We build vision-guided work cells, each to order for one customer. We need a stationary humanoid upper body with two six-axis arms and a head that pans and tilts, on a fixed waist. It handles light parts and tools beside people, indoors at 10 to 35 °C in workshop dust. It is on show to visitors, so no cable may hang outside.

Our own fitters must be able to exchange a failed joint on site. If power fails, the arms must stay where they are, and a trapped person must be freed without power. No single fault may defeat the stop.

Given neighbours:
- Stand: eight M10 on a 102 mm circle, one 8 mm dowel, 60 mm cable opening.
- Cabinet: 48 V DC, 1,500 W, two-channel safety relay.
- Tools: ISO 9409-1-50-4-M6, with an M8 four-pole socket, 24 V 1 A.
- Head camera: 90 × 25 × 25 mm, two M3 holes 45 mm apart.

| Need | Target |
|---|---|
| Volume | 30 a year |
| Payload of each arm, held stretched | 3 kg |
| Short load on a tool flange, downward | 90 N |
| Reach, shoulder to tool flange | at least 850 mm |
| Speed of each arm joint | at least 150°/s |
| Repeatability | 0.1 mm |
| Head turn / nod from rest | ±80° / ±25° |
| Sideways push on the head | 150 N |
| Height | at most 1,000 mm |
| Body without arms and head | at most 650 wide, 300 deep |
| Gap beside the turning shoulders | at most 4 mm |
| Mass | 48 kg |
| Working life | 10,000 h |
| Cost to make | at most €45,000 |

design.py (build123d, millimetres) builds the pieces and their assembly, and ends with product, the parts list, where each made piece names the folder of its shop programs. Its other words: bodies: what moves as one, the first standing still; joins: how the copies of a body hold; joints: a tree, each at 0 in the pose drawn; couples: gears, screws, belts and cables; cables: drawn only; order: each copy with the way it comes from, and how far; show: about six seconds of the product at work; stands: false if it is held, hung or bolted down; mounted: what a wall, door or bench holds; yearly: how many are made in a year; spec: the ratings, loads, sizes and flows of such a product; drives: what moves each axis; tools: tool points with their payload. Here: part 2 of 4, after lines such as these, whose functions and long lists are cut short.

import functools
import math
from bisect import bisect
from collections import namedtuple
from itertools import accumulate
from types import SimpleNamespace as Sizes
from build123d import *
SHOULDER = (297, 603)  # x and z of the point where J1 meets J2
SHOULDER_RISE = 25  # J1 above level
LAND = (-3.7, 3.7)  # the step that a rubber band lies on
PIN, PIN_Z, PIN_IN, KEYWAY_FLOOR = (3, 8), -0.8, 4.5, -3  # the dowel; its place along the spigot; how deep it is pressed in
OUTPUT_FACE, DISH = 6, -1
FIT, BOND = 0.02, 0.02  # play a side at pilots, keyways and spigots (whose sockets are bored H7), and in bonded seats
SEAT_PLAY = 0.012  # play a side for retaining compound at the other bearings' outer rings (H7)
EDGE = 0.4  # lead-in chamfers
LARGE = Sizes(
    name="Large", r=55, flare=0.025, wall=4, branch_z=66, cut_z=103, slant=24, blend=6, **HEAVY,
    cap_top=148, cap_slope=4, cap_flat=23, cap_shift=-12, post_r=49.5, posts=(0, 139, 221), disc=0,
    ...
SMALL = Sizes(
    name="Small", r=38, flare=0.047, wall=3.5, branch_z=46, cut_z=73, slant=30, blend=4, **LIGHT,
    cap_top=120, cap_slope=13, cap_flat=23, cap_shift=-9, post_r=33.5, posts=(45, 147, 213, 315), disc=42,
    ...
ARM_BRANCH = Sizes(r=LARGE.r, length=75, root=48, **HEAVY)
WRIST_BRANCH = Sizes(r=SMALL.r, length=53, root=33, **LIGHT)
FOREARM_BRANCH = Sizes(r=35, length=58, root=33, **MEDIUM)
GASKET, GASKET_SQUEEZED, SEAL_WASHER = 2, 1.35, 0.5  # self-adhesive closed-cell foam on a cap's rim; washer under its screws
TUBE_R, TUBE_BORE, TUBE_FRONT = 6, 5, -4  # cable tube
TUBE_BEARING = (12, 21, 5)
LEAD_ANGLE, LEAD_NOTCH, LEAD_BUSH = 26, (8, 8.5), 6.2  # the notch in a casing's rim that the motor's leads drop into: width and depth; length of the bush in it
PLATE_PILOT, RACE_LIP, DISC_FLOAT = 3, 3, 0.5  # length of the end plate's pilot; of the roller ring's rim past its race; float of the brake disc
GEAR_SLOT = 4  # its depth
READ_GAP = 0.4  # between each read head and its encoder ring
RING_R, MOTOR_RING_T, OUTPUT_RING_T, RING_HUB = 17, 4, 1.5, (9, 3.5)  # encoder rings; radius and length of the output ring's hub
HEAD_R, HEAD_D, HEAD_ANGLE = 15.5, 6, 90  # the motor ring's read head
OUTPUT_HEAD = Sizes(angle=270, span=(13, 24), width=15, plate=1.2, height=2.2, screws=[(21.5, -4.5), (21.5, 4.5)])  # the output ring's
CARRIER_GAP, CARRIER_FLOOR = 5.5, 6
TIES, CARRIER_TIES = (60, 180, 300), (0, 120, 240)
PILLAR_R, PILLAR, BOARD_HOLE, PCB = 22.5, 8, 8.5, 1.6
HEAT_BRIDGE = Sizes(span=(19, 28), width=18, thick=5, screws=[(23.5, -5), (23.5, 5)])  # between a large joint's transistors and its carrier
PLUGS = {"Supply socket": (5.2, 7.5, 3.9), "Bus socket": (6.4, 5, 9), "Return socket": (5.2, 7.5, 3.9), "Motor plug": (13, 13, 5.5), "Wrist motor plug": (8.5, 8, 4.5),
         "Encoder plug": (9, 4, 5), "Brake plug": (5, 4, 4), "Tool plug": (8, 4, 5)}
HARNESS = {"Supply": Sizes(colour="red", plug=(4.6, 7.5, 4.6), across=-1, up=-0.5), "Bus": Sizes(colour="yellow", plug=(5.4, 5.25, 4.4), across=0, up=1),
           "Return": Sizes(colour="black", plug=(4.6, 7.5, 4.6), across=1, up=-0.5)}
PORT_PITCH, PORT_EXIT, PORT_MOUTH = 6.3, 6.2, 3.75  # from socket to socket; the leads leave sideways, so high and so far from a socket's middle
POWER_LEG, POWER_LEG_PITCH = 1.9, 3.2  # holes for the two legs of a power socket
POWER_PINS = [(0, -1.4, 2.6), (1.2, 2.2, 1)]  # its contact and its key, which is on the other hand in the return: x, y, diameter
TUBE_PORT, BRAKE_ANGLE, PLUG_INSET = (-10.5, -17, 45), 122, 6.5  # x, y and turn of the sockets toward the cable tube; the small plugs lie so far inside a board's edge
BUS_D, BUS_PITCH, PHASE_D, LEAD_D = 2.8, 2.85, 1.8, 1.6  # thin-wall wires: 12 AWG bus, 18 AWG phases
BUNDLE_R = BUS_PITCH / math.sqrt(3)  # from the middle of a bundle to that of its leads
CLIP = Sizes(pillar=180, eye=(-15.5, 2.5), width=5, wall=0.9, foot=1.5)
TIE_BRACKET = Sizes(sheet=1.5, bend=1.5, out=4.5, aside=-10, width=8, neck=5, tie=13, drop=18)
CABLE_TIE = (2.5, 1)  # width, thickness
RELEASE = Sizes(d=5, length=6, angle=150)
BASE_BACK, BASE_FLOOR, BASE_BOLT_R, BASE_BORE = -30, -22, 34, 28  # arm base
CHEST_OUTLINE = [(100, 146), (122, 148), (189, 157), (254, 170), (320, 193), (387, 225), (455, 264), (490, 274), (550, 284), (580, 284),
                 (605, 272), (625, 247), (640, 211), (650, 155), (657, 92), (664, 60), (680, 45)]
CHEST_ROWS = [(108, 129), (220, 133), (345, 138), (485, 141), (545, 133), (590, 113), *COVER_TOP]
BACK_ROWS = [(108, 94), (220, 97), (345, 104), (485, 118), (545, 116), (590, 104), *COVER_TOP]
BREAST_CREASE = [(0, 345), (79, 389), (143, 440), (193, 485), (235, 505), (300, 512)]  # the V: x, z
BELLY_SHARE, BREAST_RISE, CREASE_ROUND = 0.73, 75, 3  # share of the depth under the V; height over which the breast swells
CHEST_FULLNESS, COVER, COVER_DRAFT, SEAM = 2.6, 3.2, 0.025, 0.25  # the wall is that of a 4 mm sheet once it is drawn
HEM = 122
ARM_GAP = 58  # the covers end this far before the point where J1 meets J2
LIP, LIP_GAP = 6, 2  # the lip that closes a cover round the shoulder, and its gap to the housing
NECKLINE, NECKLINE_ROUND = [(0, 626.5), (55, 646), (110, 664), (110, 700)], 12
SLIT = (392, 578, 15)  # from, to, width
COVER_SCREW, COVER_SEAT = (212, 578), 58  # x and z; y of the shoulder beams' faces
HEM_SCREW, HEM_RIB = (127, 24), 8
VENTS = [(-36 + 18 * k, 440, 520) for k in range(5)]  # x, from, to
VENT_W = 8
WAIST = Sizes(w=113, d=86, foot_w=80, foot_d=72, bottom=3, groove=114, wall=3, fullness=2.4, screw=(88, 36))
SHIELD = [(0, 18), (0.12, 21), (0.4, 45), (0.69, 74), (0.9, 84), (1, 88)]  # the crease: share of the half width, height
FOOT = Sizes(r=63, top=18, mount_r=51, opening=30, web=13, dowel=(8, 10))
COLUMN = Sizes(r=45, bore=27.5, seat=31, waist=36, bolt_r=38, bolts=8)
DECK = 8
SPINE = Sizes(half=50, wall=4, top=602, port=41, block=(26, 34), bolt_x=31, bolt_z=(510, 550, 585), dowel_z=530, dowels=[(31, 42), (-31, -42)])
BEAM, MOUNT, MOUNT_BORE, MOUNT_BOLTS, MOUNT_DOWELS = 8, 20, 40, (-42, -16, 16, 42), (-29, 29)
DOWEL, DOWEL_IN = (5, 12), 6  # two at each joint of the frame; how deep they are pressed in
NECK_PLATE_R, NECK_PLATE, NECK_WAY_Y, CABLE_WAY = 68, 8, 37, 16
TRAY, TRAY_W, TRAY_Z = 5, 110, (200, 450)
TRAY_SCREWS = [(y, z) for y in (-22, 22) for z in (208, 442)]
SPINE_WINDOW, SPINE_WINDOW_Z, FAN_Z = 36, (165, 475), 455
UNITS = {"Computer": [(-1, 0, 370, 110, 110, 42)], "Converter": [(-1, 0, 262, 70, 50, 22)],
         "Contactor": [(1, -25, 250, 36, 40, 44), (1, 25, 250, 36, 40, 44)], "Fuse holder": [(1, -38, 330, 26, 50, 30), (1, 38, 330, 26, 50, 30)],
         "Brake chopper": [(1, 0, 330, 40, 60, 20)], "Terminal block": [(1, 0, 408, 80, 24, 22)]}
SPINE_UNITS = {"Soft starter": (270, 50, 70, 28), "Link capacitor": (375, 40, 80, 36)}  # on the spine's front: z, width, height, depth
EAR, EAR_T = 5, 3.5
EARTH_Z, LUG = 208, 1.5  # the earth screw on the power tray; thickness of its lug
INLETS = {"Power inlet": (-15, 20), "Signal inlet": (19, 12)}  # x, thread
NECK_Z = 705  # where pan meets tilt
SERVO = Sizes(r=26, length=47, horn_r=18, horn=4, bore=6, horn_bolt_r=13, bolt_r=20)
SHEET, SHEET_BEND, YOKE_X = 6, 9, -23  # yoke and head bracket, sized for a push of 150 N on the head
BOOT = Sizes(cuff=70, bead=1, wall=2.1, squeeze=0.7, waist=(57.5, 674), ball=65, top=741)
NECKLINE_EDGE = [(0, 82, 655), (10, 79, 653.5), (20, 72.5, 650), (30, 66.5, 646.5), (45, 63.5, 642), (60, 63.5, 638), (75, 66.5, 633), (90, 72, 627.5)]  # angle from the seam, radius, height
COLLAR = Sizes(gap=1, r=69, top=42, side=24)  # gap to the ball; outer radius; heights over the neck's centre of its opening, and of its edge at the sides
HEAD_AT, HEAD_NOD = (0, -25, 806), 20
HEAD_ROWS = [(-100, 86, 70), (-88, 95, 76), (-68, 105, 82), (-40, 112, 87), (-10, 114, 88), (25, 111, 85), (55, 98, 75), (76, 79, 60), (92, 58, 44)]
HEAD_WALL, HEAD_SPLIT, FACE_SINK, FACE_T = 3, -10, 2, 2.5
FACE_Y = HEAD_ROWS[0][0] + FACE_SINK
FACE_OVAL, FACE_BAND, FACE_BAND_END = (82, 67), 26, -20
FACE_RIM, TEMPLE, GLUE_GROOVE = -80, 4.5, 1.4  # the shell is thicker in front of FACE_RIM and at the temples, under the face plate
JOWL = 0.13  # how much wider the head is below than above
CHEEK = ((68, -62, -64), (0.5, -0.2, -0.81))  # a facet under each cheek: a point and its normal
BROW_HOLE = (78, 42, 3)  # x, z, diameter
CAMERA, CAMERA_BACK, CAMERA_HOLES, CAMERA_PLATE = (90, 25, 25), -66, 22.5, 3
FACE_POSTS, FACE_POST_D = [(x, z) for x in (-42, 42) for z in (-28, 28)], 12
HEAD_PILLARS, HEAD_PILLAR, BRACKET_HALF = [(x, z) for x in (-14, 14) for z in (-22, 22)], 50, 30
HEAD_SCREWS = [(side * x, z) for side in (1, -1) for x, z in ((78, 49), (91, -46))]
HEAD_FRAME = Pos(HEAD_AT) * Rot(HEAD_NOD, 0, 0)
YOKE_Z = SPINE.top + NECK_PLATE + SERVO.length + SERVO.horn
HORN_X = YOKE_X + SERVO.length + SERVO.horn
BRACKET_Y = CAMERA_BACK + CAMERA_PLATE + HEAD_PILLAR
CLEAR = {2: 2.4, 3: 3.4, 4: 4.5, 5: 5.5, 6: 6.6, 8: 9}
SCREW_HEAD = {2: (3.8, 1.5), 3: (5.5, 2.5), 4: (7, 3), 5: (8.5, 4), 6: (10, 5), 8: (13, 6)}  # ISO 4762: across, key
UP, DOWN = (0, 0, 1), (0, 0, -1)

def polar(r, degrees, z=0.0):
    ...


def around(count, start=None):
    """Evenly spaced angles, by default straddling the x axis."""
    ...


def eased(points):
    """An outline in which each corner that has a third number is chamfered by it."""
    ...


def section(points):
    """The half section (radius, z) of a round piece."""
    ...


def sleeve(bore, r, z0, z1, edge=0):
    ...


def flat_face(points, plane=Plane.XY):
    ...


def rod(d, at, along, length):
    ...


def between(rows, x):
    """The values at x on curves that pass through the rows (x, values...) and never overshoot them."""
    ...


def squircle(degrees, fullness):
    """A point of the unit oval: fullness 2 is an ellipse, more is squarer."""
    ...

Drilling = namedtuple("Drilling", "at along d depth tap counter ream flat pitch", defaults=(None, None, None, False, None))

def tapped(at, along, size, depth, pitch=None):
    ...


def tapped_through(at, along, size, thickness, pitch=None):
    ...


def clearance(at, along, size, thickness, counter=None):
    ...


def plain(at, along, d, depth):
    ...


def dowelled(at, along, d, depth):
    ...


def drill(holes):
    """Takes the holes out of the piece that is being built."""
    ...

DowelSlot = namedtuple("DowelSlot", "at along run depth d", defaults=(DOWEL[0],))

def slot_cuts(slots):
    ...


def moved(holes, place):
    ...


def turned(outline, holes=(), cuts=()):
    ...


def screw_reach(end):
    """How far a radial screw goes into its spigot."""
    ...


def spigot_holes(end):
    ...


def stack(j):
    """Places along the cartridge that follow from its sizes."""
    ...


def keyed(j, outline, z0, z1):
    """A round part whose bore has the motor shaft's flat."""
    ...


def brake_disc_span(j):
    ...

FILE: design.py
def make_brake_body(j):
    """Magnet, springs, armature, release ring and pressure plate."""
    s, (r, z0, z1) = stack(j), brake_disc_span(j)
    bore = s.seat_r + 2.5
    with BuildPart() as body:
        revolve(section([(bore, j.plate_end + 1.2), (s.boss_r + FIT, j.plate_end + 1.2), (s.boss_r + FIT, j.plate_end), (j.casing_r, j.plate_end), (j.casing_r, j.brake_end), (j.cup_r - FIT, j.brake_end),
                         (j.cup_r - FIT, j.brake_end + 1), (j.cup_r - 1.4, j.brake_end + 1), (j.cup_r - 1.4, j.brake_end), (bore, j.brake_end), (bore, z1 + 0.1), (r + 0.5, z1 + 0.1), (r + 0.5, z0 - 0.1), (bore, z0 - 0.1)]), Axis.Z)
        with BuildSketch(Plane.XY.offset(j.plate_end)):
            with PolarLocations(j.tie_r + 3, len(TIES), TIES[0]):
                SlotCenterToCenter(6, 6.4)
        extrude(amount=3.5, mode=Mode.SUBTRACT)
        drill([clearance(polar(j.tie_r, a, j.brake_end), DOWN, 3, j.brake_end - j.plate_end) for a in CARRIER_TIES]
              + moved([plain((0, 0, 0), DOWN, RELEASE.d, RELEASE.length)._replace(flat=True)], release_seat(j)))
    return body.part


def release_seat(j):
    """In the brake's side, where the housing's rim is low; z points outward."""
    return Plane(polar(j.casing_r, RELEASE.angle, (j.plate_end + j.brake_end) / 2), z_dir=polar(1, RELEASE.angle)).location


def make_brake_release():
    """It comes in the brake, and works a ramp ring against the armature; its top is on z = 0."""
    with BuildPart() as screw:
        revolve(section(sleeve(0, RELEASE.d / 2, -RELEASE.length, 0)), Axis.Z)
        with BuildSketch():
            RegularPolygon(SCREW_HEAD[3][1] / 2, 6, major_radius=False)
        extrude(amount=-3, mode=Mode.SUBTRACT)
    return screw.part


def make_brake_disc(j):
    """It floats on the shaft's flat."""
    s, (r, z0, z1) = stack(j), brake_disc_span(j)
    hub, end = s.seat_r + 2, s.motor_ring - DISC_FLOAT
    return keyed(j, [(s.seat_r, z0 - 3), (hub, z0 - 3), (hub, z0), (r, z0), (r, z1), (hub, z1), (hub, end), (s.seat_r, end)], z0 - 3, end)


def motor_ring_holes(j):
    return [tapped_through((-RING_R, 0, MOTOR_RING_T / 2), (1, 0, 0), 2, RING_R - stack(j).nose_r)]


def make_motor_ring(j):
    """It stands against a shoulder of the shaft, and a set screw holds it."""
    return turned(sleeve(stack(j).nose_r, RING_R, 0, MOTOR_RING_T, 0.2), motor_ring_holes(j))


def output_ring_holes():
    return [tapped_through((-RING_HUB[0], 0, OUTPUT_RING_T + RING_HUB[1] / 2), (1, 0, 0), 2, RING_HUB[0] - TUBE_R)]


def make_output_ring():
    """Its sleeve stands on the tube's bearing, and a set screw in its hub holds it."""
    s, top = stack(SMALL), OUTPUT_RING_T + RING_HUB[1]
    foot = s.floor + TUBE_BEARING[2] - s.output_ring
    return turned([(TUBE_R + FIT, foot), (TUBE_R + 1.3, foot), (TUBE_R + 1.3, 0), (RING_R, 0), (RING_R, OUTPUT_RING_T), (RING_HUB[0], OUTPUT_RING_T), (RING_HUB[0], top), (TUBE_R + FIT, top)], output_ring_holes())


def carrier_outline(j):
    s, seat = stack(j), TUBE_BEARING[1] / 2 + SEAT_PLAY
    return [(j.cup_r, j.brake_end, EDGE), (j.casing_r, j.brake_end, EDGE), (j.casing_r, s.top, EDGE), (seat - 1.5, s.top), (seat - 1.5, s.floor + TUBE_BEARING[2]), (seat, s.floor + TUBE_BEARING[2]),
            (seat, s.floor, EDGE), (j.cup_r, s.floor)]


def carrier_holes(j):
    s = stack(j)
    at = lambda angle, spots: [polar(u, angle, s.top) + polar(v, angle + 90) for u, v in spots]
    return ([clearance(polar(j.tie_r, a, s.top), DOWN, 3, s.top - j.brake_end) for a in CARRIER_TIES]
            + [tapped_through(polar(PILLAR_R, a, s.top), DOWN, 3, s.top - j.brake_end) for a in TIES]
            + [tapped(p, DOWN, 2, 5.5) for p in [polar(PILLAR_R, HEAD_ANGLE, s.top), *at(OUTPUT_HEAD.angle, OUTPUT_HEAD.screws)]]
            + [plain(polar(HEAD_R, HEAD_ANGLE, s.top), DOWN, HEAD_D + 0.1, CARRIER_FLOOR + 0.5)]
            + [clearance(p, DOWN, 3, CARRIER_FLOOR) for p in at(LEAD_ANGLE, HEAT_BRIDGE.screws) if j is LARGE])


def make_carrier(j):
    return turned(carrier_outline(j), carrier_holes(j))


def make_read_head():
    """It looks through the carrier's floor at the motor's ring; z = 0 is the carrier's top."""
    with BuildPart() as head:
        with Locations((HEAD_R, 0, 0)):
            Cylinder(HEAD_D / 2, CARRIER_FLOOR + READ_GAP, align=(Align.CENTER, Align.CENTER, Align.MAX))
        with BuildSketch():
            with Locations(((HEAD_R + PILLAR_R) / 2, 0)):
                SlotCenterToCenter(PILLAR_R - HEAD_R, HEAD_D)
        extrude(amount=2)
        drill([clearance((PILLAR_R, 0, 2), DOWN, 2, 2)])
    return head.part


def make_output_head():
    """A small board whose two-track chip looks up at the output ring; z = 0 is the carrier's top."""
    h, (inner, outer) = OUTPUT_HEAD, OUTPUT_HEAD.span
    with BuildPart() as head:
        with BuildSketch():
            with Locations(((inner + outer) / 2, 0)):
                RectangleRounded(outer - inner, h.width, 1)
            with Locations(*h.screws):
                Circle(CLEAR[2] / 2, mode=Mode.SUBTRACT)
        extrude(amount=h.plate)
        with Locations((HEAD_R, 0, h.plate)):
            Box(5, 5, h.height - h.plate, align=(Align.CENTER, Align.CENTER, Align.MIN))
    return head.part


def heat_bridge_holes():
    return [tapped_through((u, v, 0), UP, 3, HEAT_BRIDGE.thick) for u, v in HEAT_BRIDGE.screws]


def make_heat_block(thickness, holes=()):
    """The aluminium heat bridge, or the soft pad between it and the board."""
    inner, outer = HEAT_BRIDGE.span
    with BuildPart() as block:
        with BuildSketch():
            with Locations(((inner + outer) / 2, 0)):
                RectangleRounded(outer - inner, HEAT_BRIDGE.width, 1)
        extrude(amount=thickness)
        if holes:
            drill(holes)
    return block.part


def make_heat_bridge():
    return make_heat_block(HEAT_BRIDGE.thick, heat_bridge_holes())


def output_flange_outline(j):
    r = j.r - j.socket - FIT
    rim = r - screw_reach(j) - 1.6 * j.screw[0]
    return [(TUBE_R + BOND, DISH, 0.3), (rim, DISH), (rim, j.floor, EDGE), (r, j.floor, EDGE), (r, LAND[1], EDGE), (j.race_r - 0.5, LAND[1]), (j.race_r - 0.5, OUTPUT_FACE, 0.3),
            (j.pilot_r - FIT, OUTPUT_FACE), (j.pilot_r - FIT, OUTPUT_FACE + 2, EDGE), (TUBE_R + BOND, OUTPUT_FACE + 2, 0.3)]


def output_flange_holes(j):
    return [clearance(polar(j.out_r, a, OUTPUT_FACE), DOWN, j.out_bolt, OUTPUT_FACE - DISH) for a in around(j.out_bolts)]


def output_flange_slots(j):
    return [DowelSlot(polar(j.out_r, 0, OUTPUT_FACE), Vector(DOWN), Vector(1, 0, 0), GEAR_SLOT, PIN[0])]


def make_output_flange(j):
    return turned(output_flange_outline(j), output_flange_holes(j) + spigot_holes(j), slot_cuts(output_flange_slots(j)))


def make_cable_tube(j):
    return turned(sleeve(TUBE_BORE, TUBE_R, TUBE_FRONT, stack(j).tube_end))


def make_grommet():
    """It covers the edge of a cable tube that ends at z = 0."""
    return turned([(TUBE_R - 0.15, -2.8), (TUBE_R + 1.3, -2.8), (TUBE_R + 1.3, 1.2, 0.5), (TUBE_BORE, 1.2, 0.6), (TUBE_BORE, 0), (TUBE_R - 0.15, 0)])


def make_tool_grip():
    """In place of J6's front grommet it holds the tool board's two leads, so that the twist stays behind it."""
    with BuildPart() as grip:
        revolve(section([(TUBE_R - 0.15, -2.8), (TUBE_R + 1.3, -2.8), (TUBE_R + 1.3, 2, 0.5), (0, 2), (0, 0), (TUBE_R - 0.15, 0)]), Axis.Z)
        add([rod(d, (0, -y, 0), UP, 2) for d, y in ((BUS_D, 0), (LEAD_D, BUS_PITCH))], mode=Mode.SUBTRACT)
    return grip.part


def make_harness_clip():
    """A P-clip, drawn at its place on a drive board; the board's screw draws it shut."""
    screw, (x, y), r = polar(PILLAR_R, CLIP.pillar), CLIP.eye, BUNDLE_R + BUS_D / 2
    side = Plane.XZ.offset(CLIP.width / 2 - y)
    with BuildPart() as clip:
        with BuildSketch(side):
            with Locations((x, PORT_EXIT)):
                Circle(r + CLIP.wall)
            with Locations((x - r - CLIP.wall + 0.1, 0)):
                Rectangle(CLIP.wall, PORT_EXIT, align=Align.MIN)
            with Locations((x, PORT_EXIT)):
                Circle(r, mode=Mode.SUBTRACT)
        extrude(amount=-CLIP.width)
        with BuildSketch():
            with Locations((screw.X - 3.3, -3.3)):
                Rectangle(x - r - screw.X + 3.3, y + CLIP.width / 2 + 3.3, align=Align.MIN)
        extrude(amount=CLIP.foot)
        drill([clearance(screw + Vector(0, 0, CLIP.foot), DOWN, 3, CLIP.foot)])
    return clip.part


def tie_bracket_legs():
    """The foot (x, y) and the leg with its notches for the tie (y, z), each from the bend outward."""
    b = TIE_BRACKET
    x, low, high, half = b.out - b.bend, b.aside - b.width / 2, b.aside + b.width / 2, CABLE_TIE[0] / 2 + 0.25
    edge = [(b.width / 2, -b.bend), (b.width / 2, half - b.tie), (b.neck / 2, half - b.tie), (b.neck / 2, -half - b.tie), (b.width / 2, -half - b.tie), (b.width / 2, -b.drop, 1)]
    return ([(x, low), (-4, low, 2), (-4, 4, 2), (x + 1, 4, 2), (x + 1, -3), (x - 1.5, -4), (x - 1.5, high), (x, high)],
            [(b.aside + side * y, *rest) for side in (1, -1) for y, *rest in edge[::side]])


def tie_bracket_holes():
    return [clearance((0, 0, TIE_BRACKET.sheet), DOWN, 3, TIE_BRACKET.sheet)]


def make_tie_bracket():
    b, (foot, leg) = TIE_BRACKET, tie_bracket_legs()
    axis = Plane((b.out - b.bend, b.aside + b.width / 2, -b.bend), x_dir=(1, 0, 0), z_dir=(0, -1, 0))
    with BuildPart() as bracket:
        extrude(flat_face(foot), b.sheet, dir=UP)
        add(Solid.make_cylinder(b.bend + b.sheet, b.width, axis, 90) - Solid.make_cylinder(b.bend, b.width, axis))
        extrude(flat_face(leg, Plane.YZ.offset(b.out)), b.sheet, dir=(1, 0, 0))
        drill(tie_bracket_holes())
    return bracket.part


def tied_bundle():
    """The middle of the bundle in its tie, from the bracket's screw."""
    b = TIE_BRACKET
    return Vector(b.out + b.sheet + (BUS_D + BUNDLE_R) / 2, b.aside, -b.tie)


def make_cable_tie():
    """Round the bracket's neck and the bundle, with its head at one side."""
    b, middle, (width, thick), r = TIE_BRACKET, tied_bundle(), CABLE_TIE, BUNDLE_R + BUS_D / 2
    half = [(b.out, b.neck / 2), (b.out + b.sheet, b.neck / 2), (middle.X - 1.5, r), (middle.X + r - 1.8, r), (middle.X + r + 0.1, 1.2)]
    room = flat_face([(x, b.aside + side * y) for side in (1, -1) for x, y in half[::side]], Plane.XY.offset(-b.tie))
    with BuildPart() as tie:
        extrude(Face(room.outer_wire().offset_2d(thick)), width / 2, both=True)
        with Locations(middle + Vector(-1, -r - thick - 1, 0)):
            Box(4, 3, width + 0.4)
        extrude(room, width, both=True, mode=Mode.SUBTRACT)
    return tie.part


def make_cable_bush(hole, wall):
    """It is pushed into a cable way from z = 0, and lines both its edges."""
    r = hole / 2
    return turned([(r - 2, -wall - 1, 0.6), (1.025 * r, -wall - 1, 0.6), (1.025 * r, 0), (r + 2.5, 0), (r + 2.5, 1.5, 0.5), (r - 2, 1.5, 0.6)])


def make_cable_grip():
    """It holds an arm's three wires in its base, so that J1's twist stays above it."""
    r = BASE_BORE / 2
    with BuildPart() as grip:
        revolve(section([(0, BASE_BACK - BASE_FLOOR), (1.025 * r, BASE_BACK - BASE_FLOOR, 0.8), (1.025 * r, 0), (r + 3, 0), (r + 3, 2, 0.5), (0, 2)]), Axis.Z)
        with BuildSketch():
            SlotCenterToCenter(2 * BUS_PITCH, BUS_D, rotation=90)
        extrude(amount=10, both=True, mode=Mode.SUBTRACT)
    return grip.part


def make_seal_washer():
    return turned(sleeve(1.55, 2.75, 0, SEAL_WASHER))


def plug_places(j):
    """The kind and the place of each socket on a drive board. The encoders' leads leave upward, the others along a socket's y."""
    facing = lambda r, angle: Pos(polar(r, angle)) * Rot(0, 0, angle - 90)
    ports = {"branch": (Pos(*j.port) * Rot(0, 0, -90), -1), "tube": (Pos(*TUBE_PORT[:2]) * Rot(0, 0, TUBE_PORT[2]), 1)}
    edge = j.board_r - PLUG_INSET
    return {**{(port, kind): (f"{kind} socket", place * Pos(way * lead.across * PORT_PITCH, 0)) for port, (place, way) in ports.items() for kind, lead in HARNESS.items()},
            "motor": (j.motor_plug, facing(j.motor_r, LEAD_ANGLE)), "brake": ("Brake plug", facing(edge, BRAKE_ANGLE)),
            "motor encoder": ("Encoder plug", facing(edge, HEAD_ANGLE)), "output encoder": ("Encoder plug", facing(edge, OUTPUT_HEAD.angle))}


def power_pins(j, kind):
    """The heavy legs of a socket: x, y and hole."""
    pitch, y, hole = j.motor_pins
    if kind == j.motor_plug:
        return [(k * pitch, y, hole) for k in (1, 0, -1)]
    return [(0, way * POWER_LEG_PITCH / 2, POWER_LEG) for way in (1, -1) if kind in ("Supply socket", "Return socket")]


def make_drive_board(j):
    with BuildPart() as board:
        with BuildSketch():
            Circle(j.board_r)
            Circle(BOARD_HOLE, mode=Mode.SUBTRACT)
            with PolarLocations(PILLAR_R, len(TIES), TIES[0]):
                Circle(1.6, mode=Mode.SUBTRACT)
            for kind, place in plug_places(j).values():
                for x, y, hole in power_pins(j, kind):
                    with Locations(place * Pos(x, y)):
                        Circle(hole / 2, mode=Mode.SUBTRACT)
        extrude(amount=PCB)
    return board.part


def make_plug(kind):
    """A socket with its plug in it; the cut corners are its key."""
    length, width, height = PLUGS[kind]
    with BuildPart() as plug:
        extrude(flat_face([(-length / 2, -width / 2), (length / 2, -width / 2, 1), (length / 2, width / 2, 1), (-length / 2, width / 2)]), height, dir=UP)
    return plug.part


def contact_pins(kind):
    return [rod(d, (HARNESS[kind].across * x, y, PLUGS[f"{kind} socket"][2]), UP, 3.5) for x, y, d in POWER_PINS]


def make_harness_plug(kind):
    """The loose half on a lead, drawn at its place on its socket."""
    width, length, height = HARNESS[kind].plug
    outline = flat_face([(-width / 2, -height / 2), (width / 2, -height / 2), (width / 2, height / 2, 0.8), (-width / 2, height / 2, 0.8)], Plane.XZ.offset(-PORT_MOUTH))
    with BuildPart() as plug:
        extrude(Pos(0, 0, PORT_EXIT) * outline, length, dir=(0, -1, 0))
        if kind != "Bus":
            add(contact_pins(kind), mode=Mode.SUBTRACT)
    return plug.part


def make_harness_socket(kind):
    """A power plug goes down onto its pins, the bus plug sideways into its pocket."""
    block, mate = make_plug(f"{kind} socket"), make_harness_plug(kind)
    with BuildPart() as socket:
        add(block)
        if kind == "Bus":
            add(mate, mode=Mode.SUBTRACT)
        else:
            add(contact_pins(kind))
    return socket.part


def make_pillar(size, length, stud):
    """A hexagonal male-female pillar; it stands on z = 0."""
    with BuildPart() as pillar:
        with BuildSketch():
            RegularPolygon((size + 2.5) / 2, 6, major_radius=False)
        extrude(amount=length)
        Cylinder(size / 2, stud, align=(Align.CENTER, Align.CENTER, Align.MAX))
        add(rod(size, (0, 0, length), DOWN, 6.5), mode=Mode.SUBTRACT)
    return pillar.part


def make_screw(size, length):
    """ISO 4762."""
    across, key = SCREW_HEAD[size]
    with BuildPart() as screw:
        revolve(section([(0, -length), (size / 2, -length, 0.12 * size), (size / 2, 0), (across / 2, 0), (across / 2, size, 0.08 * size), (0, size)]), Axis.Z)
        with BuildSketch(Plane.XY.offset(size)):
            RegularPolygon(key / 2, 6, major_radius=False)
        extrude(amount=-0.55 * size, mode=Mode.SUBTRACT)
    return screw.part


def make_tapping_screw():
    """Pan head, 2.9 x 9.5."""
    with BuildPart() as screw:
        revolve(section([(0, -9.5), (0.3, -9.5), (1.45, -7.2), (1.45, 0), (2.75, 0), (2.75, 1.4), (1.8, 2.4), (0, 2.4)]), Axis.Z)
        with BuildSketch(Plane.XY.offset(2.4)):
            Rectangle(2.8, 0.7)
            Rectangle(0.7, 2.8)
        extrude(amount=-1.3, mode=Mode.SUBTRACT)
    return screw.part


def make_set_screw(size, length):
    """ISO 4026; its top is on z = 0."""
    with BuildPart() as screw:
        revolve(section([(0, -length), (size / 2, -length, 0.12 * size), (size / 2, 0), (0, 0)]), Axis.Z)
        with BuildSketch():
            RegularPolygon(0.225 * size, 6, major_radius=False)
        extrude(amount=-0.6 * size, mode=Mode.SUBTRACT)
    return screw.part


def make_dowel(d, length):
    return turned([(0, 0), (d / 2, 0, 0.1 * d), (d / 2, length, 0.1 * d), (0, length)])


JOINTS = {"Large": LARGE, "Small": SMALL}
BRANCHES = {"arm": ARM_BRANCH, "wrist": WRIST_BRANCH, "forearm": FOREARM_BRANCH}


# ================================================================ covers of the torso
def shoulder_frame(side):
    """J1's joint frame before the arm turns; side 1 is the robot's left, at +x."""
    out = polar(1, SHOULDER_RISE)
    axis = Vector(side * out.X, 0, out.Y)
    return Plane(Vector(side * SHOULDER[0], 0, SHOULDER[1]) - axis * LARGE.branch_z, x_dir=(side * out.Y, 0, -out.X), z_dir=axis).location


@functools.cache
def cover_table(front):
    """A cover's heights and depths against the length along its middle line."""
    rows = CHEST_ROWS if front else BACK_ROWS
    run = [0, *accumulate(math.dist(a, b) for a, b in zip(rows, rows[1:]))]
    return [(s, *row) for s, row in zip(run, rows)]


def cover_point(front, s, angle, inset=0.0):
    """A point of a cover, drawn as the front one: s along the middle line, angle across from the seam at +x."""
    if inset:
        along = cover_point(front, s + 2, angle) - cover_point(front, s - 2, angle)
        across = cover_point(front, s, angle + 0.5) - cover_point(front, s, angle - 0.5)
        return cover_point(front, s, angle) + across.cross(along).normalized() * inset
    z, depth = between(cover_table(front), s)
    u, v = squircle(angle, CHEST_FULLNESS)
    x = u * between(CHEST_OUTLINE, z)[0] * (1 - COVER_DRAFT * v)
    if front:
        above = z - between(BREAST_CREASE, math.hypot(x, 8) - 8)[0]
        depth *= BELLY_SHARE + (1 - BELLY_SHARE) * math.tanh(CREASE_ROUND * math.log1p(math.exp(above / CREASE_ROUND)) / BREAST_RISE)
    return Vector(x, -depth * v, z)


@functools.cache
def cover_body(front, inset=0.0):
    """All that lies within a cover's skin, or within inset of it; it runs a little past the seam and the hem."""
    length, wires = cover_table(front)[-1][0], []
    stations = [length * k / 48 for k in range(49)]
    reach = 8 + inset
    for k, s in enumerate(stations):
        points = [cover_point(front, s, -reach + (180 + 2 * reach) * n / 40, inset) for n in range(41)]
        if k in (0, len(stations) - 1):
            points = [Vector(p.X, p.Y, points[20].Z - (inset if k == 0 else 0)) for p in points]
        wires.append(Wire([Edge.make_spline(points, parameters=list(range(41))), Edge.make_line(points[-1], points[0])]))
    return Solid.make_loft(wires)


def cover_trims():
    """The lines (x, z) that are routed out of a formed cover: an arm's opening and the neckline."""
    arm = shoulder_frame(1) * Pos(0, 0, LARGE.branch_z - ARM_GAP)
    ends = [(arm * Pos(x, 0, 0)).position for x in (95, -85)]
    neckline = flat_face([(-x, z) for x, z in NECKLINE[:0:-1]] + NECKLINE, Plane.XZ)
    return [(p.X, p.Z) for p in ends], neckline.fillet_2d(NECKLINE_ROUND, neckline.vertices())


def slit_outline(less=0.0):
    """Three points of the slit's right arc, which ends in round tips of 1.6 radius."""
    z0, z1, width = SLIT
    return [(1.6 - less, z0), (width / 2 - less, (z0 + z1) / 2), (1.6 - less, z1)]


def slit_face(less=0.0):
    a, b, c = (Vector(x, 0, z) for x, z in slit_outline(less))
    flip, tip = (lambda p: Vector(-p.X, 0, p.Z)), Vector(0, 0, a.X)
    return Face(Wire([Edge.make_three_point_arc(*p) for p in ((a, b, c), (c, Vector(0, 0, c.Z) + tip, flip(c)), (flip(c), flip(b), flip(a)), (flip(a), Vector(0, 0, a.Z) - tip, a))]))


def vent_faces():
    with BuildSketch(Plane.XZ) as vents:
        for x, z0, z1 in VENTS:
            with Locations((x, (z0 + z1) / 2)):
                SlotCenterToCenter(z1 - z0, VENT_W, rotation=90)
    return list(vents.sketch.faces())

def make_cover(front):
    ((low, high), neckline), windows = cover_trims(), [slit_face()] if front else vent_faces()
    outside, inside, through = cover_body(front), cover_body(front, COVER), dict(amount=200, dir=(0, -1, 0), mode=Mode.SUBTRACT)
    with BuildPart() as cover:
        with Locations((0, -SEAM, HEM)):
            Box(600, 200, 600, align=(Align.CENTER, Align.MAX, Align.MIN))
        for side in (1, -1):
            extrude(flat_face([(side * x, z) for x, z in (low, (320, low[1]), (320, 730), (high[0], 730), high)], Plane.XZ), **through)
        extrude(neckline, **through)
        add(outside, mode=Mode.INTERSECT)
        add(inside, mode=Mode.SUBTRACT)
        add([rod(10, (side * COVER_SCREW[0], 0, COVER_SCREW[1]), (0, -1, 0), 200) for side in (1, -1)], mode=Mode.SUBTRACT)
        extrude(windows, **through)
    return cover.part


def make_chest_cover():
    return make_cover(True)


def make_back_cover():
    return make_cover(False)


def make_slit_insert():
    middle = [p for s in range(230, 540, 15) if SLIT[0] - 25 < (p := cover_point(True, s, 90)).Z < SLIT[1] + 20]
    face, back = ([Vector(-10, p.Y + depth, p.Z) for p in middle] for depth in (0.8, 7))
    with BuildPart() as insert:
        extrude(Face(Wire([Edge.make_spline(face), Edge.make_line(face[-1], back[-1]), Edge.make_spline(back[::-1]), Edge.make_line(back[0], face[0])])), 20, dir=(1, 0, 0))
        extrude(slit_face(0.08), 200, dir=(0, -1, 0), mode=Mode.INTERSECT)
    return insert.part


def make_cover_boss(front, side):
    """Bonded inside a cover, it takes the head of a cover screw; its seat is on the shoulder beam."""
    at = Vector(side * COVER_SCREW[0], -COVER_SEAT, COVER_SCREW[1])
    with BuildPart() as boss:
        add(rod(18, at, (0, -1, 0), 60))
        add(cover_body(front, COVER + 0.08), mode=Mode.INTERSECT)
        add([rod(CLEAR[4], at, (0, -1, 0), 60), rod(9, at - Vector(0, 5, 0), (0, -1, 0), 60)], mode=Mode.SUBTRACT)
    return boss.part


def make_cover_lip(front, side):
    """Bonded inside a cover's arm opening, it leaves no room for a finger beside the turning shoulder."""
    end = LARGE.branch_z - ARM_GAP
    ring = shoulder_frame(side) * Solid.revolve(section(sleeve(LARGE.r + LIP_GAP, 110, end - LIP, end)), 360, Axis.Z)
    with BuildPart() as lip:
        add(ring.split(Plane.XZ.offset(SEAM), Keep.TOP))
        add(cover_body(front, COVER + 0.08), mode=Mode.INTERSECT)
    return lip.part


def hem_line(z, inset):
    """Points (x, y) round the front half of the hem, inset from the outside."""
    points = []
    for angle in range(0, 181, 6):
        s = z - CHEST_ROWS[0][0]
        for _ in range(3):
            s += (z - cover_point(False, s, angle).Z)
        p = cover_point(False, s, angle, inset)
        points.append((p.X, p.Y))
    return points


def hem_rib_outline():
    outer = [p for p in hem_line(HEM + DECK, COVER + 0.1) if p[1] < -5]
    return outer, [(x * 0.8, y * 0.8) for x, y in outer[::-1]]


def hem_rib_holes():
    return [tapped_through((side * HEM_SCREW[0], -HEM_SCREW[1], 0), UP, 4, HEM_RIB) for side in (1, -1)]


def make_hem_rib():
    outer, inner = hem_rib_outline()
    with BuildPart() as rib:
        with BuildSketch():
            with BuildLine():
                Spline(*outer)
                Line(outer[-1], inner[0])
                Spline(*inner)
                Line(inner[-1], outer[0])
            make_face()
        extrude(amount=HEM_RIB)
        drill(hem_rib_holes())
    return rib.part


def waist_ring(w, d, z=None, lift=0.0):
    """A line round the waist: level at z, or else along the shield's crease."""
    points = [squircle(a, WAIST.fullness) for a in around(48, 0)]
    return Wire(Edge.make_spline([(w * u, d * v, lift + (between(SHIELD, abs(u))[0] if z is None else z)) for u, v in points], periodic=True, parameters=list(range(49))))


def waist_screws():
    return [(sx * WAIST.screw[0], sy * WAIST.screw[1]) for sx in (1, -1) for sy in (1, -1)]


def make_waist_cover():
    w, t = WAIST, WAIST.wall
    with BuildPart() as cover:
        add(Solid.make_loft([waist_ring(w.foot_w - 5, w.foot_d - 5, w.bottom), waist_ring(w.foot_w, w.foot_d, w.bottom + 3), waist_ring(w.foot_w + 3.5, w.foot_d + 3.5, w.bottom + 8), waist_ring(w.w, w.d),
                             waist_ring(w.w, w.d, w.groove - 1.2), waist_ring(w.w - 1.2, w.d - 1.2, w.groove), waist_ring(w.w, w.d, w.groove + 1.2), waist_ring(w.w, w.d, HEM)], ruled=True))
        room = Solid.make_loft([waist_ring(w.foot_w - t - 1, w.foot_d - t - 1, w.bottom + t), waist_ring(w.w - t, w.d - t, lift=2), waist_ring(w.w - t, w.d - t, HEM + 1)], ruled=True)
        lugs = [Pos(x, y, HEM) * Rot(0, 0, math.degrees(math.atan2(y, x))) * Solid.extrude(flat_face([(-5, 2), (-5, -11), (18, -34), (18, 2)], Plane.XZ.offset(-5)), (0, -10, 0)) for x, y in waist_screws()]
        add(room.cut(*lugs), mode=Mode.SUBTRACT)
        add([rod(2 * FOOT.r + 0.8, (0, 0, 0), UP, 10), *[rod(2.3, (x, y, HEM), DOWN, 9) for x, y in waist_screws()]], mode=Mode.SUBTRACT)
    return cover.part


# ================================================================ the frame
def foot_outline():
    return [(0, FOOT.web), (FOOT.opening, FOOT.web), (FOOT.opening, 0, 1), (FOOT.r, 0, 0.5), (FOOT.r, FOOT.top, 1),
            (COLUMN.seat - FIT, FOOT.top), (COLUMN.seat - FIT, FOOT.top + 2, 0.5), (0, FOOT.top + 2)]


def foot_holes():
    """Eight M10 and a dowel for the stand, whose spigot enters the opening; the column's screws; and the two inlets."""
    return ([tapped_through(polar(FOOT.mount_r, a), UP, 10, FOOT.top) for a in around(8, 0)] + [dowelled(polar(FOOT.mount_r, around(8)[0]), UP, *FOOT.dowel)]
            + [clearance(polar(COLUMN.bolt_r, a), UP, 6, FOOT.top, (11, 7)) for a in around(COLUMN.bolts)]
            + [tapped_through((x, 0, FOOT.web), UP, size, FOOT.top + 2 - FOOT.web, 1.5) for x, size in INLETS.values()])


def foot_slots():
    """The foot's spigot centres the column, so the column's dowel only clocks it."""
    return [DowelSlot(polar(COLUMN.bolt_r, 0, FOOT.top), Vector(DOWN), Vector(1, 0, 0), DOWEL[1] - DOWEL_IN + 0.5)]


def make_foot():
    return turned(foot_outline(), foot_holes(), slot_cuts(foot_slots()))


def column_outline():
    c = COLUMN
    return [(c.bore, FOOT.top + 4), (c.seat, FOOT.top + 4), (c.seat, FOOT.top, 0.5), (c.r, FOOT.top, 0.5), (c.r, FOOT.top + 18), (c.waist, FOOT.top + 38), (c.waist, HEM - 38), (c.r, HEM - 18), (c.r, HEM, 0.5), (c.bore, HEM)]


def dowel_seats(spots, along):
    """The holes that the frame's dowels are pressed into."""
    return [dowelled(p, along, DOWEL[0], DOWEL_IN) for p in spots]


def dowel_ways(pairs, thickness):
    """In a plate that goes onto them: a round hole for the first of each pair."""
    return [dowelled((*a, thickness), DOWN, DOWEL[0], thickness + 0.5) for a, _ in pairs]


def dowel_slots(pairs, thickness):
    """And a slot for the second."""
    return [DowelSlot(Vector(*b, thickness), Vector(DOWN), (Vector(a) - Vector(b)).normalized(), thickness + 0.5) for a, b in pairs]


def column_dowels():
    return dowel_seats([(COLUMN.bolt_r, 0, FOOT.top)], UP) + dowel_seats([(side * COLUMN.bolt_r, 0, HEM) for side in (1, -1)], DOWN)


def column_holes():
    return [tapped(polar(COLUMN.bolt_r, a, z), way, 6, 14) for z, way in ((FOOT.top, UP), (HEM, DOWN)) for a in around(COLUMN.bolts)] + column_dowels()


def make_column():
    return turned(column_outline(), column_holes())


def spine_ports():
    return [(sx * SPINE.port, sy * SPINE.port) for sx in (1, -1) for sy in (1, -1)]


def deck_outline():
    front = hem_line(HEM, COVER + 0.6)
    return front + [(x, -y) for x, y in front[-2:0:-1]]


def deck_holes():
    """Cut by the laser: x, y, diameter."""
    return ([(0, 0, 56)] + [(*tuple(polar(COLUMN.bolt_r, a))[:2], CLEAR[6]) for a in around(COLUMN.bolts)] + [(x, y, CLEAR[8]) for x, y in spine_ports()])


def deck_drillings():
    return ([clearance((x, y, DECK), DOWN, 3, DECK, (6.5, 5.5)) for x, y in waist_screws()]
            + [clearance((sx * HEM_SCREW[0], sy * HEM_SCREW[1], 0), UP, 4, DECK, (8, 4.5)) for sx in (1, -1) for sy in (1, -1)])


def deck_dowels():
    return [((COLUMN.bolt_r, 0), (-COLUMN.bolt_r, 0)), SPINE.dowels]


def make_deck():
    with BuildPart() as deck:
        with BuildSketch():
            add(Face(Wire(Edge.make_spline([Vector(p) for p in deck_outline()], periodic=True))))
            for x, y, d in deck_holes():
                with Locations((x, y)):
                    Circle(d / 2, mode=Mode.SUBTRACT)
        extrude(amount=DECK)
        drill(deck_drillings() + dowel_ways(deck_dowels(), DECK))
        add(slot_cuts(dowel_slots(deck_dowels(), DECK)), mode=Mode.SUBTRACT)
    return deck.part


def spine_section():
    """The extrusion's outline and its hollow."""
    h, inner, (bx, by) = SPINE.half, SPINE.half - SPINE.wall, SPINE.block
    quarter = [(inner, by), (bx, by, 2), (bx, inner)]
    hollow = [(sx * x, sy * y, *c) for sx, sy, way in ((1, 1, 1), (-1, 1, -1), (-1, -1, 1), (1, -1, -1)) for x, y, *c in quarter[::way]]
    return eased([(h, h, 2), (-h, h, 2), (-h, -h, 2), (h, -h, 2)]), eased(hollow)


def fan_screws():
    return [(x, FAN_Z + z) for x in (-16, 16) for z in (-16, 16)]


def spine_dowels():
    """For the deck, the neck plate and the back shoulder beam."""
    return ([hole for z, way in ((HEM + DECK, UP), (SPINE.top, DOWN)) for hole in dowel_seats([(x, y, z) for x, y in SPINE.dowels], way)]
            + dowel_seats([(side * SPINE.bolt_x, SPINE.half, SPINE.dowel_z) for side in (1, -1)], (0, -1, 0)))


def spine_holes():
    h, wall = SPINE.half, SPINE.wall
    return (spine_dowels()
            + [tapped((x, y, z), way, 8, 19) for x, y in spine_ports() for z, way in ((HEM + DECK, UP), (SPINE.top, DOWN))]
            + [tapped_through((sx * SPINE.bolt_x, sy * h, z), (0, -sy, 0), 6, h - SPINE.block[1]) for sx in (1, -1) for sy in (1, -1) for z in SPINE.bolt_z]
            + [tapped_through((side * h, y, z), (-side, 0, 0), 4, wall) for side in (1, -1) for y, z in TRAY_SCREWS]
            + [tapped_through((x, h, z), (0, -1, 0), 3, wall) for x, z in fan_screws()]
            + [tapped_through((x, -h, z), (0, 1, 0), 4, wall) for middle, _, height, _ in SPINE_UNITS.values() for x, z in unit_screws(0, middle, height)]
            + [Drilling(Vector(side * h, 0, z), Vector(-side, 0, 0), SPINE_WINDOW, wall + 1, flat=True) for side in (1, -1) for z in SPINE_WINDOW_Z]
            + [Drilling(Vector(0, h, FAN_Z), Vector(0, -1, 0), SPINE_WINDOW, wall + 1, flat=True)])


def make_spine():
    outline, hollow = spine_section()
    with BuildPart() as spine:
        with BuildSketch(Plane.XY.offset(HEM + DECK)):
            Polygon(*outline, align=None)
            Polygon(*hollow, align=None, mode=Mode.SUBTRACT)
            with Locations(*spine_ports()):
                Circle(3.4, mode=Mode.SUBTRACT)
        extrude(amount=SPINE.top - HEM - DECK)
        drill(spine_holes())
    return spine.part


def on_mount(x, z):
    """A place (x, z) on the shoulder beam, from one in J1's frame."""
    p = (shoulder_frame(1) * Pos(x, 0, z)).position
    return p.X, p.Z


def beam_outline():
    right = [(SPINE.half + 10, SPINE.bolt_z[0] - 18), (*on_mount(SPINE.half, BASE_BACK - MOUNT - 4), 4), (*on_mount(SPINE.half, BASE_BACK), 3), on_mount(8, BASE_BACK), (*on_mount(-3, -12), 2),
             (*on_mount(-23, -12), 2), on_mount(-34, BASE_BACK), (*on_mount(-SPINE.half, BASE_BACK), 3), (*on_mount(-SPINE.half, BASE_BACK - MOUNT - 4), 3), (NECK_PLATE_R + 15, SPINE.top - 3)]
    return right + [(-x, *rest) for x, *rest in right[::-1]]


def beam_holes():
    """x, z, diameter. The outer pair of windows takes the slings that lift the robot onto its stand, before the covers go on."""
    right = [(SPINE.bolt_x, z, CLEAR[6]) for z in SPINE.bolt_z] + [(80, 548, 56), (141, 549, 48)]
    return right + [(-x, z, d) for x, z, d in right]


def beam_dowels():
    """The back beam alone places the mounts on the spine. The front beam is the same piece; it is only screwed on, so it closes no loop of dowels."""
    mount = [on_mount(x, BASE_BACK - MOUNT / 2) for x in MOUNT_DOWELS]
    return [[(side * SPINE.bolt_x, SPINE.dowel_z) for side in (1, -1)], *([(side * x, z) for x, z in mount] for side in (1, -1))]


def beam_drillings():
    mounts = [on_mount(x, BASE_BACK - MOUNT / 2) for x in MOUNT_BOLTS]
    return ([tapped_through((side * COVER_SCREW[0], COVER_SCREW[1], BEAM), DOWN, 4, BEAM) for side in (1, -1)]
            + [clearance((side * x, z, BEAM), DOWN, 6, BEAM) for side in (1, -1) for x, z in mounts]
            + dowel_ways(beam_dowels(), BEAM))


def make_beam():
    with BuildPart() as beam:
        with BuildSketch():
            Polygon(*eased(beam_outline()), align=None)
            for x, z, d in beam_holes():
                with Locations((x, z)):
                    Circle(d / 2, mode=Mode.SUBTRACT)
        extrude(amount=BEAM)
        drill(beam_drillings())
        add(slot_cuts(dowel_slots(beam_dowels(), BEAM)), mode=Mode.SUBTRACT)
    return beam.part


def mount_face_holes():
    return [tapped(polar(BASE_BOLT_R, a, MOUNT), DOWN, 6, 14) for a in around(6)] + [dowelled(polar(BASE_BOLT_R, a, MOUNT), DOWN, 5, 8) for a in (0, 180)]


def mount_dowels():
    return dowel_seats([(x, SPINE.half, MOUNT / 2) for x in MOUNT_DOWELS], (0, -1, 0))


def mount_edge_holes():
    return [tapped((x, side * SPINE.half, MOUNT / 2), (0, -side, 0), 6, 14) for side in (1, -1) for x in MOUNT_BOLTS] + mount_dowels()


def make_mount():
    with BuildPart() as mount:
        Box(2 * SPINE.half, 2 * SPINE.half, MOUNT, align=(Align.CENTER, Align.CENTER, Align.MIN))
        Cylinder(MOUNT_BORE / 2, 3 * MOUNT, mode=Mode.SUBTRACT)
        drill(mount_face_holes() + mount_edge_holes())
    return mount.part


def servo_holes(r, z, way):
    return [tapped(polar(r, a, z), way, 3, 7 if r == SERVO.bolt_r else 6.5)._replace(flat=True) for a in around(4)]


def neck_plate_holes():
    return [(0, 0, CABLE_WAY), (0, NECK_WAY_Y, CABLE_WAY)] + [(x, y, CLEAR[8]) for x, y in spine_ports()]


def neck_plate_drillings():
    return [clearance(polar(SERVO.bolt_r, a), UP, 3, NECK_PLATE) for a in around(4)] + dowel_ways([SPINE.dowels], NECK_PLATE)


def make_neck_plate():
    with BuildPart() as plate:
        with BuildSketch():
            Circle(NECK_PLATE_R)
            for x, y, d in neck_plate_holes():
                with Locations((x, y)):
                    Circle(d / 2, mode=Mode.SUBTRACT)
        extrude(amount=NECK_PLATE)
        drill(neck_plate_drillings())
        add(slot_cuts(dowel_slots([SPINE.dowels], NECK_PLATE)), mode=Mode.SUBTRACT)
    return plate.part


def unit_screws(y, z, height):
    return [(y, z + way * (height / 2 + EAR)) for way in (1, -1)]


def tray_drillings(side):
    """A tray lies in x and y as it is seen from outside."""
    spots = [spot for places in UNITS.values() for s, y, z, _, height, _ in places if s == side for spot in unit_screws(y, z, height)] + [(0, EARTH_Z)] * (side > 0)
    return [tapped_through((side * u, v, TRAY), DOWN, 4, TRAY) for u, v in spots]


def tray_outline():
    return [(-TRAY_W / 2, TRAY_Z[0], 4), (TRAY_W / 2, TRAY_Z[0], 4), (TRAY_W / 2, TRAY_Z[1], 4), (-TRAY_W / 2, TRAY_Z[1], 4)]


def make_tray(side):
    with BuildPart() as tray:
        with BuildSketch():
            Polygon(*eased(tray_outline()), align=None)
            with Locations(*TRAY_SCREWS):
                Circle(CLEAR[4] / 2, mode=Mode.SUBTRACT)
        extrude(amount=TRAY)
        drill(tray_drillings(side))
    return tray.part


def make_unit(name):
    """A bought electrical unit on its two ears."""
    width, height, depth = (SPINE_UNITS.get(name) or UNITS[name][0])[-3:]
    with BuildPart() as unit:
        Box(width, height, depth, align=(Align.CENTER, Align.CENTER, Align.MIN))
        chamfer(unit.edges().filter_by(Axis.Z), 2)
        if name in ("Computer", "Converter", "Brake chopper", "Soft starter"):  # cooling fins
            with Locations((0, 0, depth)):
                with GridLocations(8, 1, int(width / 8) - 1, 1):
                    Box(4, height, 10, mode=Mode.SUBTRACT)
        Box(12, height + 4 * EAR, EAR_T, align=(Align.CENTER, Align.CENTER, Align.MIN))
        drill([clearance((u, v, EAR_T), DOWN, 4, EAR_T) for u, v in unit_screws(0, 0, height)])
    return unit.part


def make_earth_lug():
    """A toothed ring terminal; its barrel points to -y."""
    with BuildPart() as lug:
        with BuildSketch():
            with Locations((0, -4)):
                SlotCenterToCenter(8, 8.5, rotation=90)
            Circle(2.15, mode=Mode.SUBTRACT)
        extrude(amount=LUG)
        add(rod(5.4, (0, -9, 3), (0, -1, 0), 8))
    return lug.part


def make_fan():
    with BuildPart() as fan:
        with BuildSketch():
            RectangleRounded(40, 40, 3)
            Circle(18.5, mode=Mode.SUBTRACT)
            Circle(9)
            Rectangle(38, 2)
            Rectangle(2, 38)
            with GridLocations(32, 32, 2, 2):
                Circle(CLEAR[3] / 2, mode=Mode.SUBTRACT)
        extrude(amount=10)
    return fan.part


def make_inlet(size):
    """A push-pull panel connector, screwed into the loose foot by the flats of its flange; its shoulder is on z = 0."""
    flats = [Pos(-size, side * (size / 2 + 2) - 1, -3) * Solid.make_box(2 * size, 2, 3) for side in (1, -1)]
    return turned([(0, -3), (size / 2 - 2, -3), (size / 2 - 2, -11), (size / 2, -11), (size / 2, -3), (size / 2 + 2, -3), (size / 2 + 2, 0), (size / 2, 0), (size / 2, 10), (0, 10)], cuts=flats)


# ================================================================ neck and head
def make_servo_case():
    return turned([(SERVO.bore, 0), (SERVO.r, 0, 1), (SERVO.r, SERVO.length, 1), (SERVO.horn_r + 0.05, SERVO.length), (SERVO.horn_r + 0.05, SERVO.length - 6), (SERVO.bore, SERVO.length - 6)], servo_holes(SERVO.bolt_r, 0, UP))


def make_servo_horn():
    return turned(sleeve(SERVO.bore, SERVO.horn_r, SERVO.length - 5.95, SERVO.length + SERVO.horn), servo_holes(SERVO.horn_bolt_r, SERVO.length + SERVO.horn, DOWN))


def bent_corner(plane, length):
    """A quarter bend along the plane's normal; its inside's centre is the plane's origin, its outside faces -x and -y."""
    ring = Solid.make_cylinder(SHEET_BEND + SHEET, length, plane, 90) - Solid.make_cylinder(SHEET_BEND, length, plane)
    return ring.rotate(Axis(plane.origin, plane.z_dir), 180)


def yoke_legs():
    """Foot (x, y) and upright (y, z), each from the bend outward."""
    x, z, r = YOKE_X + SHEET_BEND, YOKE_Z + SHEET + SHEET_BEND, SERVO.r - 4
    return [(x, -r), (SERVO.horn_r + 2, -r, 4), (SERVO.horn_r + 2, r, 4), (x, r)], [(r, z), (r, NECK_Z + r, 4), (-r, NECK_Z + r, 4), (-r, z)]


def yoke_holes():
    """Drilled after bending."""
    return ([plain((0, 0, YOKE_Z), UP, CABLE_WAY, SHEET + 0.5)] + [clearance(polar(SERVO.horn_bolt_r, a, YOKE_Z), UP, 3, SHEET) for a in around(4)]
            + [clearance((YOKE_X - SHEET, p.X, NECK_Z + p.Y), (1, 0, 0), 3, SHEET) for p in (polar(SERVO.bolt_r, a) for a in around(4))])


def make_bracket(planes, legs, corner, holes):
    with BuildPart() as bracket:
        for plane, leg in zip(planes, legs):
            with BuildSketch(plane):
                add(flat_face(leg))
            extrude(amount=SHEET, dir=plane.z_dir)
        add(corner)
        drill(holes)
    return bracket.part


def make_yoke():
    r = SERVO.r - 4
    corner = bent_corner(Plane((YOKE_X + SHEET_BEND, r, YOKE_Z + SHEET + SHEET_BEND), x_dir=(1, 0, 0), z_dir=(0, -1, 0)), 2 * r)
    return make_bracket((Plane.XY.offset(YOKE_Z), Plane.YZ.offset(YOKE_X - SHEET)), yoke_legs(), corner, yoke_holes())


def in_head(y, z):
    """A place beside the neck's centre, with z upright, as (y, z) of the head's own frame."""
    p = (HEAD_FRAME.inverse() * Pos(0, y, NECK_Z + z)).position
    return p.Y, p.Z


def head_bracket_legs():
    """The arm on the tilt servo (y, z) and the flange for the pillars (x, z), each from the bend outward."""
    y, x, high = BRACKET_Y + SHEET + SHEET_BEND, HORN_X - SHEET_BEND, BRACKET_HALF
    arm = [(y, high), (y + 22, high, 6), (y + 34, -high), in_head(13, 44), in_head(13, 22), (*in_head(18, 12), 2), (*in_head(18, -18), 6), (*in_head(-18, -18), 6), (*in_head(-18, 12), 2),
           in_head(-13, 22), in_head(-13, 44), (y + 4, -high - 6), (y + 4, -high), (y, -high)]
    return arm, [(x, high), (-22, high, 4), (-22, -high, 4), (x, -high)]


def head_bracket_holes():
    """Drilled after bending."""
    return ([clearance((HORN_X + SHEET, *in_head(p.X, p.Y)), (-1, 0, 0), 3, SHEET) for p in (polar(SERVO.horn_bolt_r, a) for a in around(4))]
            + [tapped_through((x, BRACKET_Y, z), (0, 1, 0), 3, SHEET) for x, z in HEAD_PILLARS] + [plain((0, BRACKET_Y, 0), (0, 1, 0), CABLE_WAY, SHEET + 0.5)])


def make_head_bracket():
    corner = bent_corner(Plane((HORN_X - SHEET_BEND, BRACKET_Y + SHEET + SHEET_BEND, -BRACKET_HALF), x_dir=(0, 1, 0), z_dir=UP), 2 * BRACKET_HALF)
    return make_bracket((Plane.YZ.offset(HORN_X), Plane.XZ.offset(-BRACKET_Y - SHEET)), head_bracket_legs(), corner, head_bracket_holes())


def camera_plate_outline():
    return [(-50, -36, 5), (50, -36, 5), (50, 36, 5), (-50, 36, 5)]


def camera_plate_holes():
    return [(0, 0, CABLE_WAY)] + [(x, z, CLEAR[3]) for x, z in FACE_POSTS + HEAD_PILLARS + [(-CAMERA_HOLES, 0), (CAMERA_HOLES, 0)]]


def make_camera_plate():
    with BuildPart() as plate:
        with BuildSketch():
            Polygon(*eased(camera_plate_outline()), align=None)
            for x, z, d in camera_plate_holes():
                with Locations((x, z)):
                    Circle(d / 2, mode=Mode.SUBTRACT)
        extrude(amount=CAMERA_PLATE)
    return plate.part


def boot_flank(angle):
    """The boot's outside as a curve of radius and height, at an angle round the neck."""
    r, z = between(NECKLINE_EDGE, abs((angle + 90) % 180 - 90))
    (waist, waist_z), cuff, r = BOOT.waist, Vector(BOOT.cuff - 0.5, SPINE.top + NECK_PLATE + 2), r + BOOT.squeeze
    belly = [(cuff.X + (r - cuff.X) * swell, cuff.Y + (z - cuff.Y) * rise) for swell, rise in ((0, 0), (0.1, 0.25), (0.5, 0.5), (0.95, 0.8), (1, 1))]
    shoulder = [(r + (waist - r) * inward, z + (waist_z - z) * rise) for inward, rise in ((0.12, 0.14), (0.4, 0.28), (0.74, 0.46), (0.98, 0.74))]
    low, high = (math.degrees(math.asin((height - NECK_Z) / BOOT.ball)) for height in (waist_z + 2, BOOT.top))
    return Edge.make_spline(belly + shoulder + [polar(BOOT.ball, low + (high - low) * k / 8) + Vector(0, NECK_Z) for k in range(9)])


def boot_body(inset=0.0):
    """All that lies within the boot's outside, or within its wall."""
    flanks, angles, rings = [], around(36, 0), 30
    for angle in angles:
        flank = boot_flank(angle)
        stations = [(flank @ (k / rings), flank % (k / rings)) for k in range(rings + 1)]
        points = [p + (Vector(-way.Y, way.X) if 0 < k < rings else Vector(-1 / way.Y, 0)) * inset for k, (p, way) in enumerate(stations)]
        flanks.append([polar(p.X, angle, p.Y) for p in points])
    low, plate = SPINE.top, SPINE.top + NECK_PLATE
    cuff = [(BOOT.cuff - inset, low), (BOOT.cuff - inset, plate + 2)] if inset else [(BOOT.cuff, low), (BOOT.cuff, plate - 0.5), (BOOT.cuff + BOOT.bead, plate + 0.5), (BOOT.cuff + BOOT.bead, plate + 2)]
    with BuildPart() as body:
        add(Solid.make_loft([Wire(Edge.make_spline(list(ring), periodic=True, parameters=list(range(len(angles) + 1)))) for ring in zip(*flanks)]))
        revolve(section([(0, low), *cuff, (0, plate + 2)]), Axis.Z)
    return body.part


def make_boot():
    outside, inside = boot_body(), boot_body(BOOT.wall)
    with BuildPart() as boot:
        add(outside)
        add(inside, mode=Mode.SUBTRACT)
    return boot.part


def make_boot_clamp():
    return turned(sleeve(BOOT.cuff - 0.1, BOOT.cuff + 0.6, SPINE.top + 1, SPINE.top + 7))


def make_collar(front):
    """Half of the socket round the boot's ball, bonded into that half of the head. It reaches down to the ball's middle under chin and nape."""
    centre, reach = Plane.XY.offset(NECK_Z), COLLAR.r + 1
    below = flat_face([(-reach, NECK_Z + 1), (0, NECK_Z + COLLAR.side), (reach, NECK_Z + 1), (reach, NECK_Z - reach), (-reach, NECK_Z - reach)], Plane.YZ)
    with BuildPart() as collar:
        with Locations(centre):
            Sphere(COLLAR.r - 0.1)
            Sphere(BOOT.ball + COLLAR.gap, mode=Mode.SUBTRACT)
        split(bisect_by=centre.rotated((HEAD_NOD, 0, 0)).offset(COLLAR.top), keep=Keep.BOTTOM)
        split(bisect_by=Plane(HEAD_FRAME * Plane.XZ.offset(-HEAD_SPLIT).location).offset(0.1 if front else -0.1), keep=Keep.TOP if front else Keep.BOTTOM)
        extrude(below, reach, both=True, mode=Mode.SUBTRACT)
    return collar.part


@functools.cache
def head_body(inset=0.0, front=None, slim=0.0):
    """The head's skin, or what lies inset within it; front moves its flat front to another y, and slim narrows it."""
    wires = []
    for k, (y, w, h) in enumerate(HEAD_ROWS):
        before, after = HEAD_ROWS[max(k - 1, 0)], HEAD_ROWS[min(k + 1, len(HEAD_ROWS) - 1)]
        normal = Vector(after[0] - before[0], (before[1] + before[2] - after[1] - after[2]) / 2).normalized()
        less, jowl = inset * normal.X, JOWL * min(1, (y - HEAD_ROWS[0][0]) / 50)
        points = [Vector((w * (1 - jowl * p.Y) - less - slim) * p.X, y - inset * normal.Y, (h - less) * p.Y) for p in (polar(1, a) for a in range(-90, 271, 15))]
        way = Vector(((1 + jowl) * w - less - slim) * math.radians(15), 0, 0)
        wires.append(Wire(Edge.make_spline(points[:-1] + points[:1], [way, way], parameters=list(range(25)), scale=False)))
    body = Solid.make_loft(wires)
    return body if front is None else body.split(Plane.XZ.offset(-front), Keep.BOTTOM)


def cheeks(inset=0.0):
    """What the two facets take off."""
    (x, y, z), (nx, ny, nz) = CHEEK
    return [Plane((side * x, y, z), z_dir=(side * nx, ny, nz)).offset(-inset) * Pos(-120, -120, 0) * Solid.make_box(240, 240, 30) for side in (1, -1)]


def face_opening(more=0.0):
    """The oval of the face with its two side bands, as a prism."""
    with BuildPart() as opening:
        with BuildSketch(Plane.XZ.offset(-FACE_BAND_END - more)):
            Ellipse(FACE_OVAL[0] + more, FACE_OVAL[1] + more)
            Rectangle(300, 2 * (FACE_BAND + more))
        extrude(amount=120)
    return opening.part


def neck_room():
    return Pos(0, *in_head(0, 0)) * Solid.make_sphere(COLLAR.r)


def glue_grooves(seat):
    """Along the corners of the side bands' rebates, for the adhesive to squeeze into"""
    grooves = []
    for side in (1, -1):
        plane = Plane.XY.offset(side * FACE_BAND)
        field = plane * Pos(0, (FACE_BAND_END + FACE_Y + FACE_T) / 2) * Face.make_rect(300, FACE_BAND_END - FACE_Y - FACE_T - 1)
        grooves += [Solid.extrude(face, (0, 0, -side * GLUE_GROOVE)) for face in (field - seat).faces()]
    return grooves


def head_ribs(width, y, length):
    """From each of the head's screws out through its wall"""
    with BuildPart() as ribs:
        with BuildSketch(Plane.XZ.offset(-y)):
            for x, z in HEAD_SCREWS:
                out = math.degrees(math.atan2(1.7 * z, x))
                with Locations(Vector(x, z) + polar(10, out)):
                    SlotCenterToCenter(20, width, rotation=out)
        extrude(amount=-length)
    return list(ribs.solids())


def make_head_front():
    """The face plate lies in a rebate round its opening."""
    floor = FACE_Y + FACE_T + 0.1
    skin, room = head_body(), head_body(HEAD_WALL, FACE_RIM, TEMPLE).cut(*head_ribs(9, HEAD_SPLIT + 1, -80), *cheeks(HEAD_WALL))
    seat = head_body(FACE_SINK + FACE_T - 0.4, floor)
    rebate, opening, grooves = face_opening() - seat, face_opening(-5), glue_grooves(head_body(FACE_SINK + FACE_T, floor))
    behind = head_body(FACE_SINK + FACE_T + 2, floor + 2.5, 2).split(Plane.XZ.offset(-FACE_RIM - 1), Keep.TOP)
    with BuildPart() as shell:
        add(skin)
        split(bisect_by=Plane.XZ.offset(-HEAD_SPLIT), keep=Keep.TOP)
        for cut in (cheeks(), room, behind, rebate, opening, grooves, neck_room()):
            add(cut, mode=Mode.SUBTRACT)
        add([rod(2.3, (x, HEAD_SPLIT, z), (0, -1, 0), 9) for x, z in HEAD_SCREWS], mode=Mode.SUBTRACT)
        add(rod(BROW_HOLE[2], (BROW_HOLE[0], FACE_RIM - 2, BROW_HOLE[1]), (0, -1, 0), 20), mode=Mode.SUBTRACT)
    return shell.part
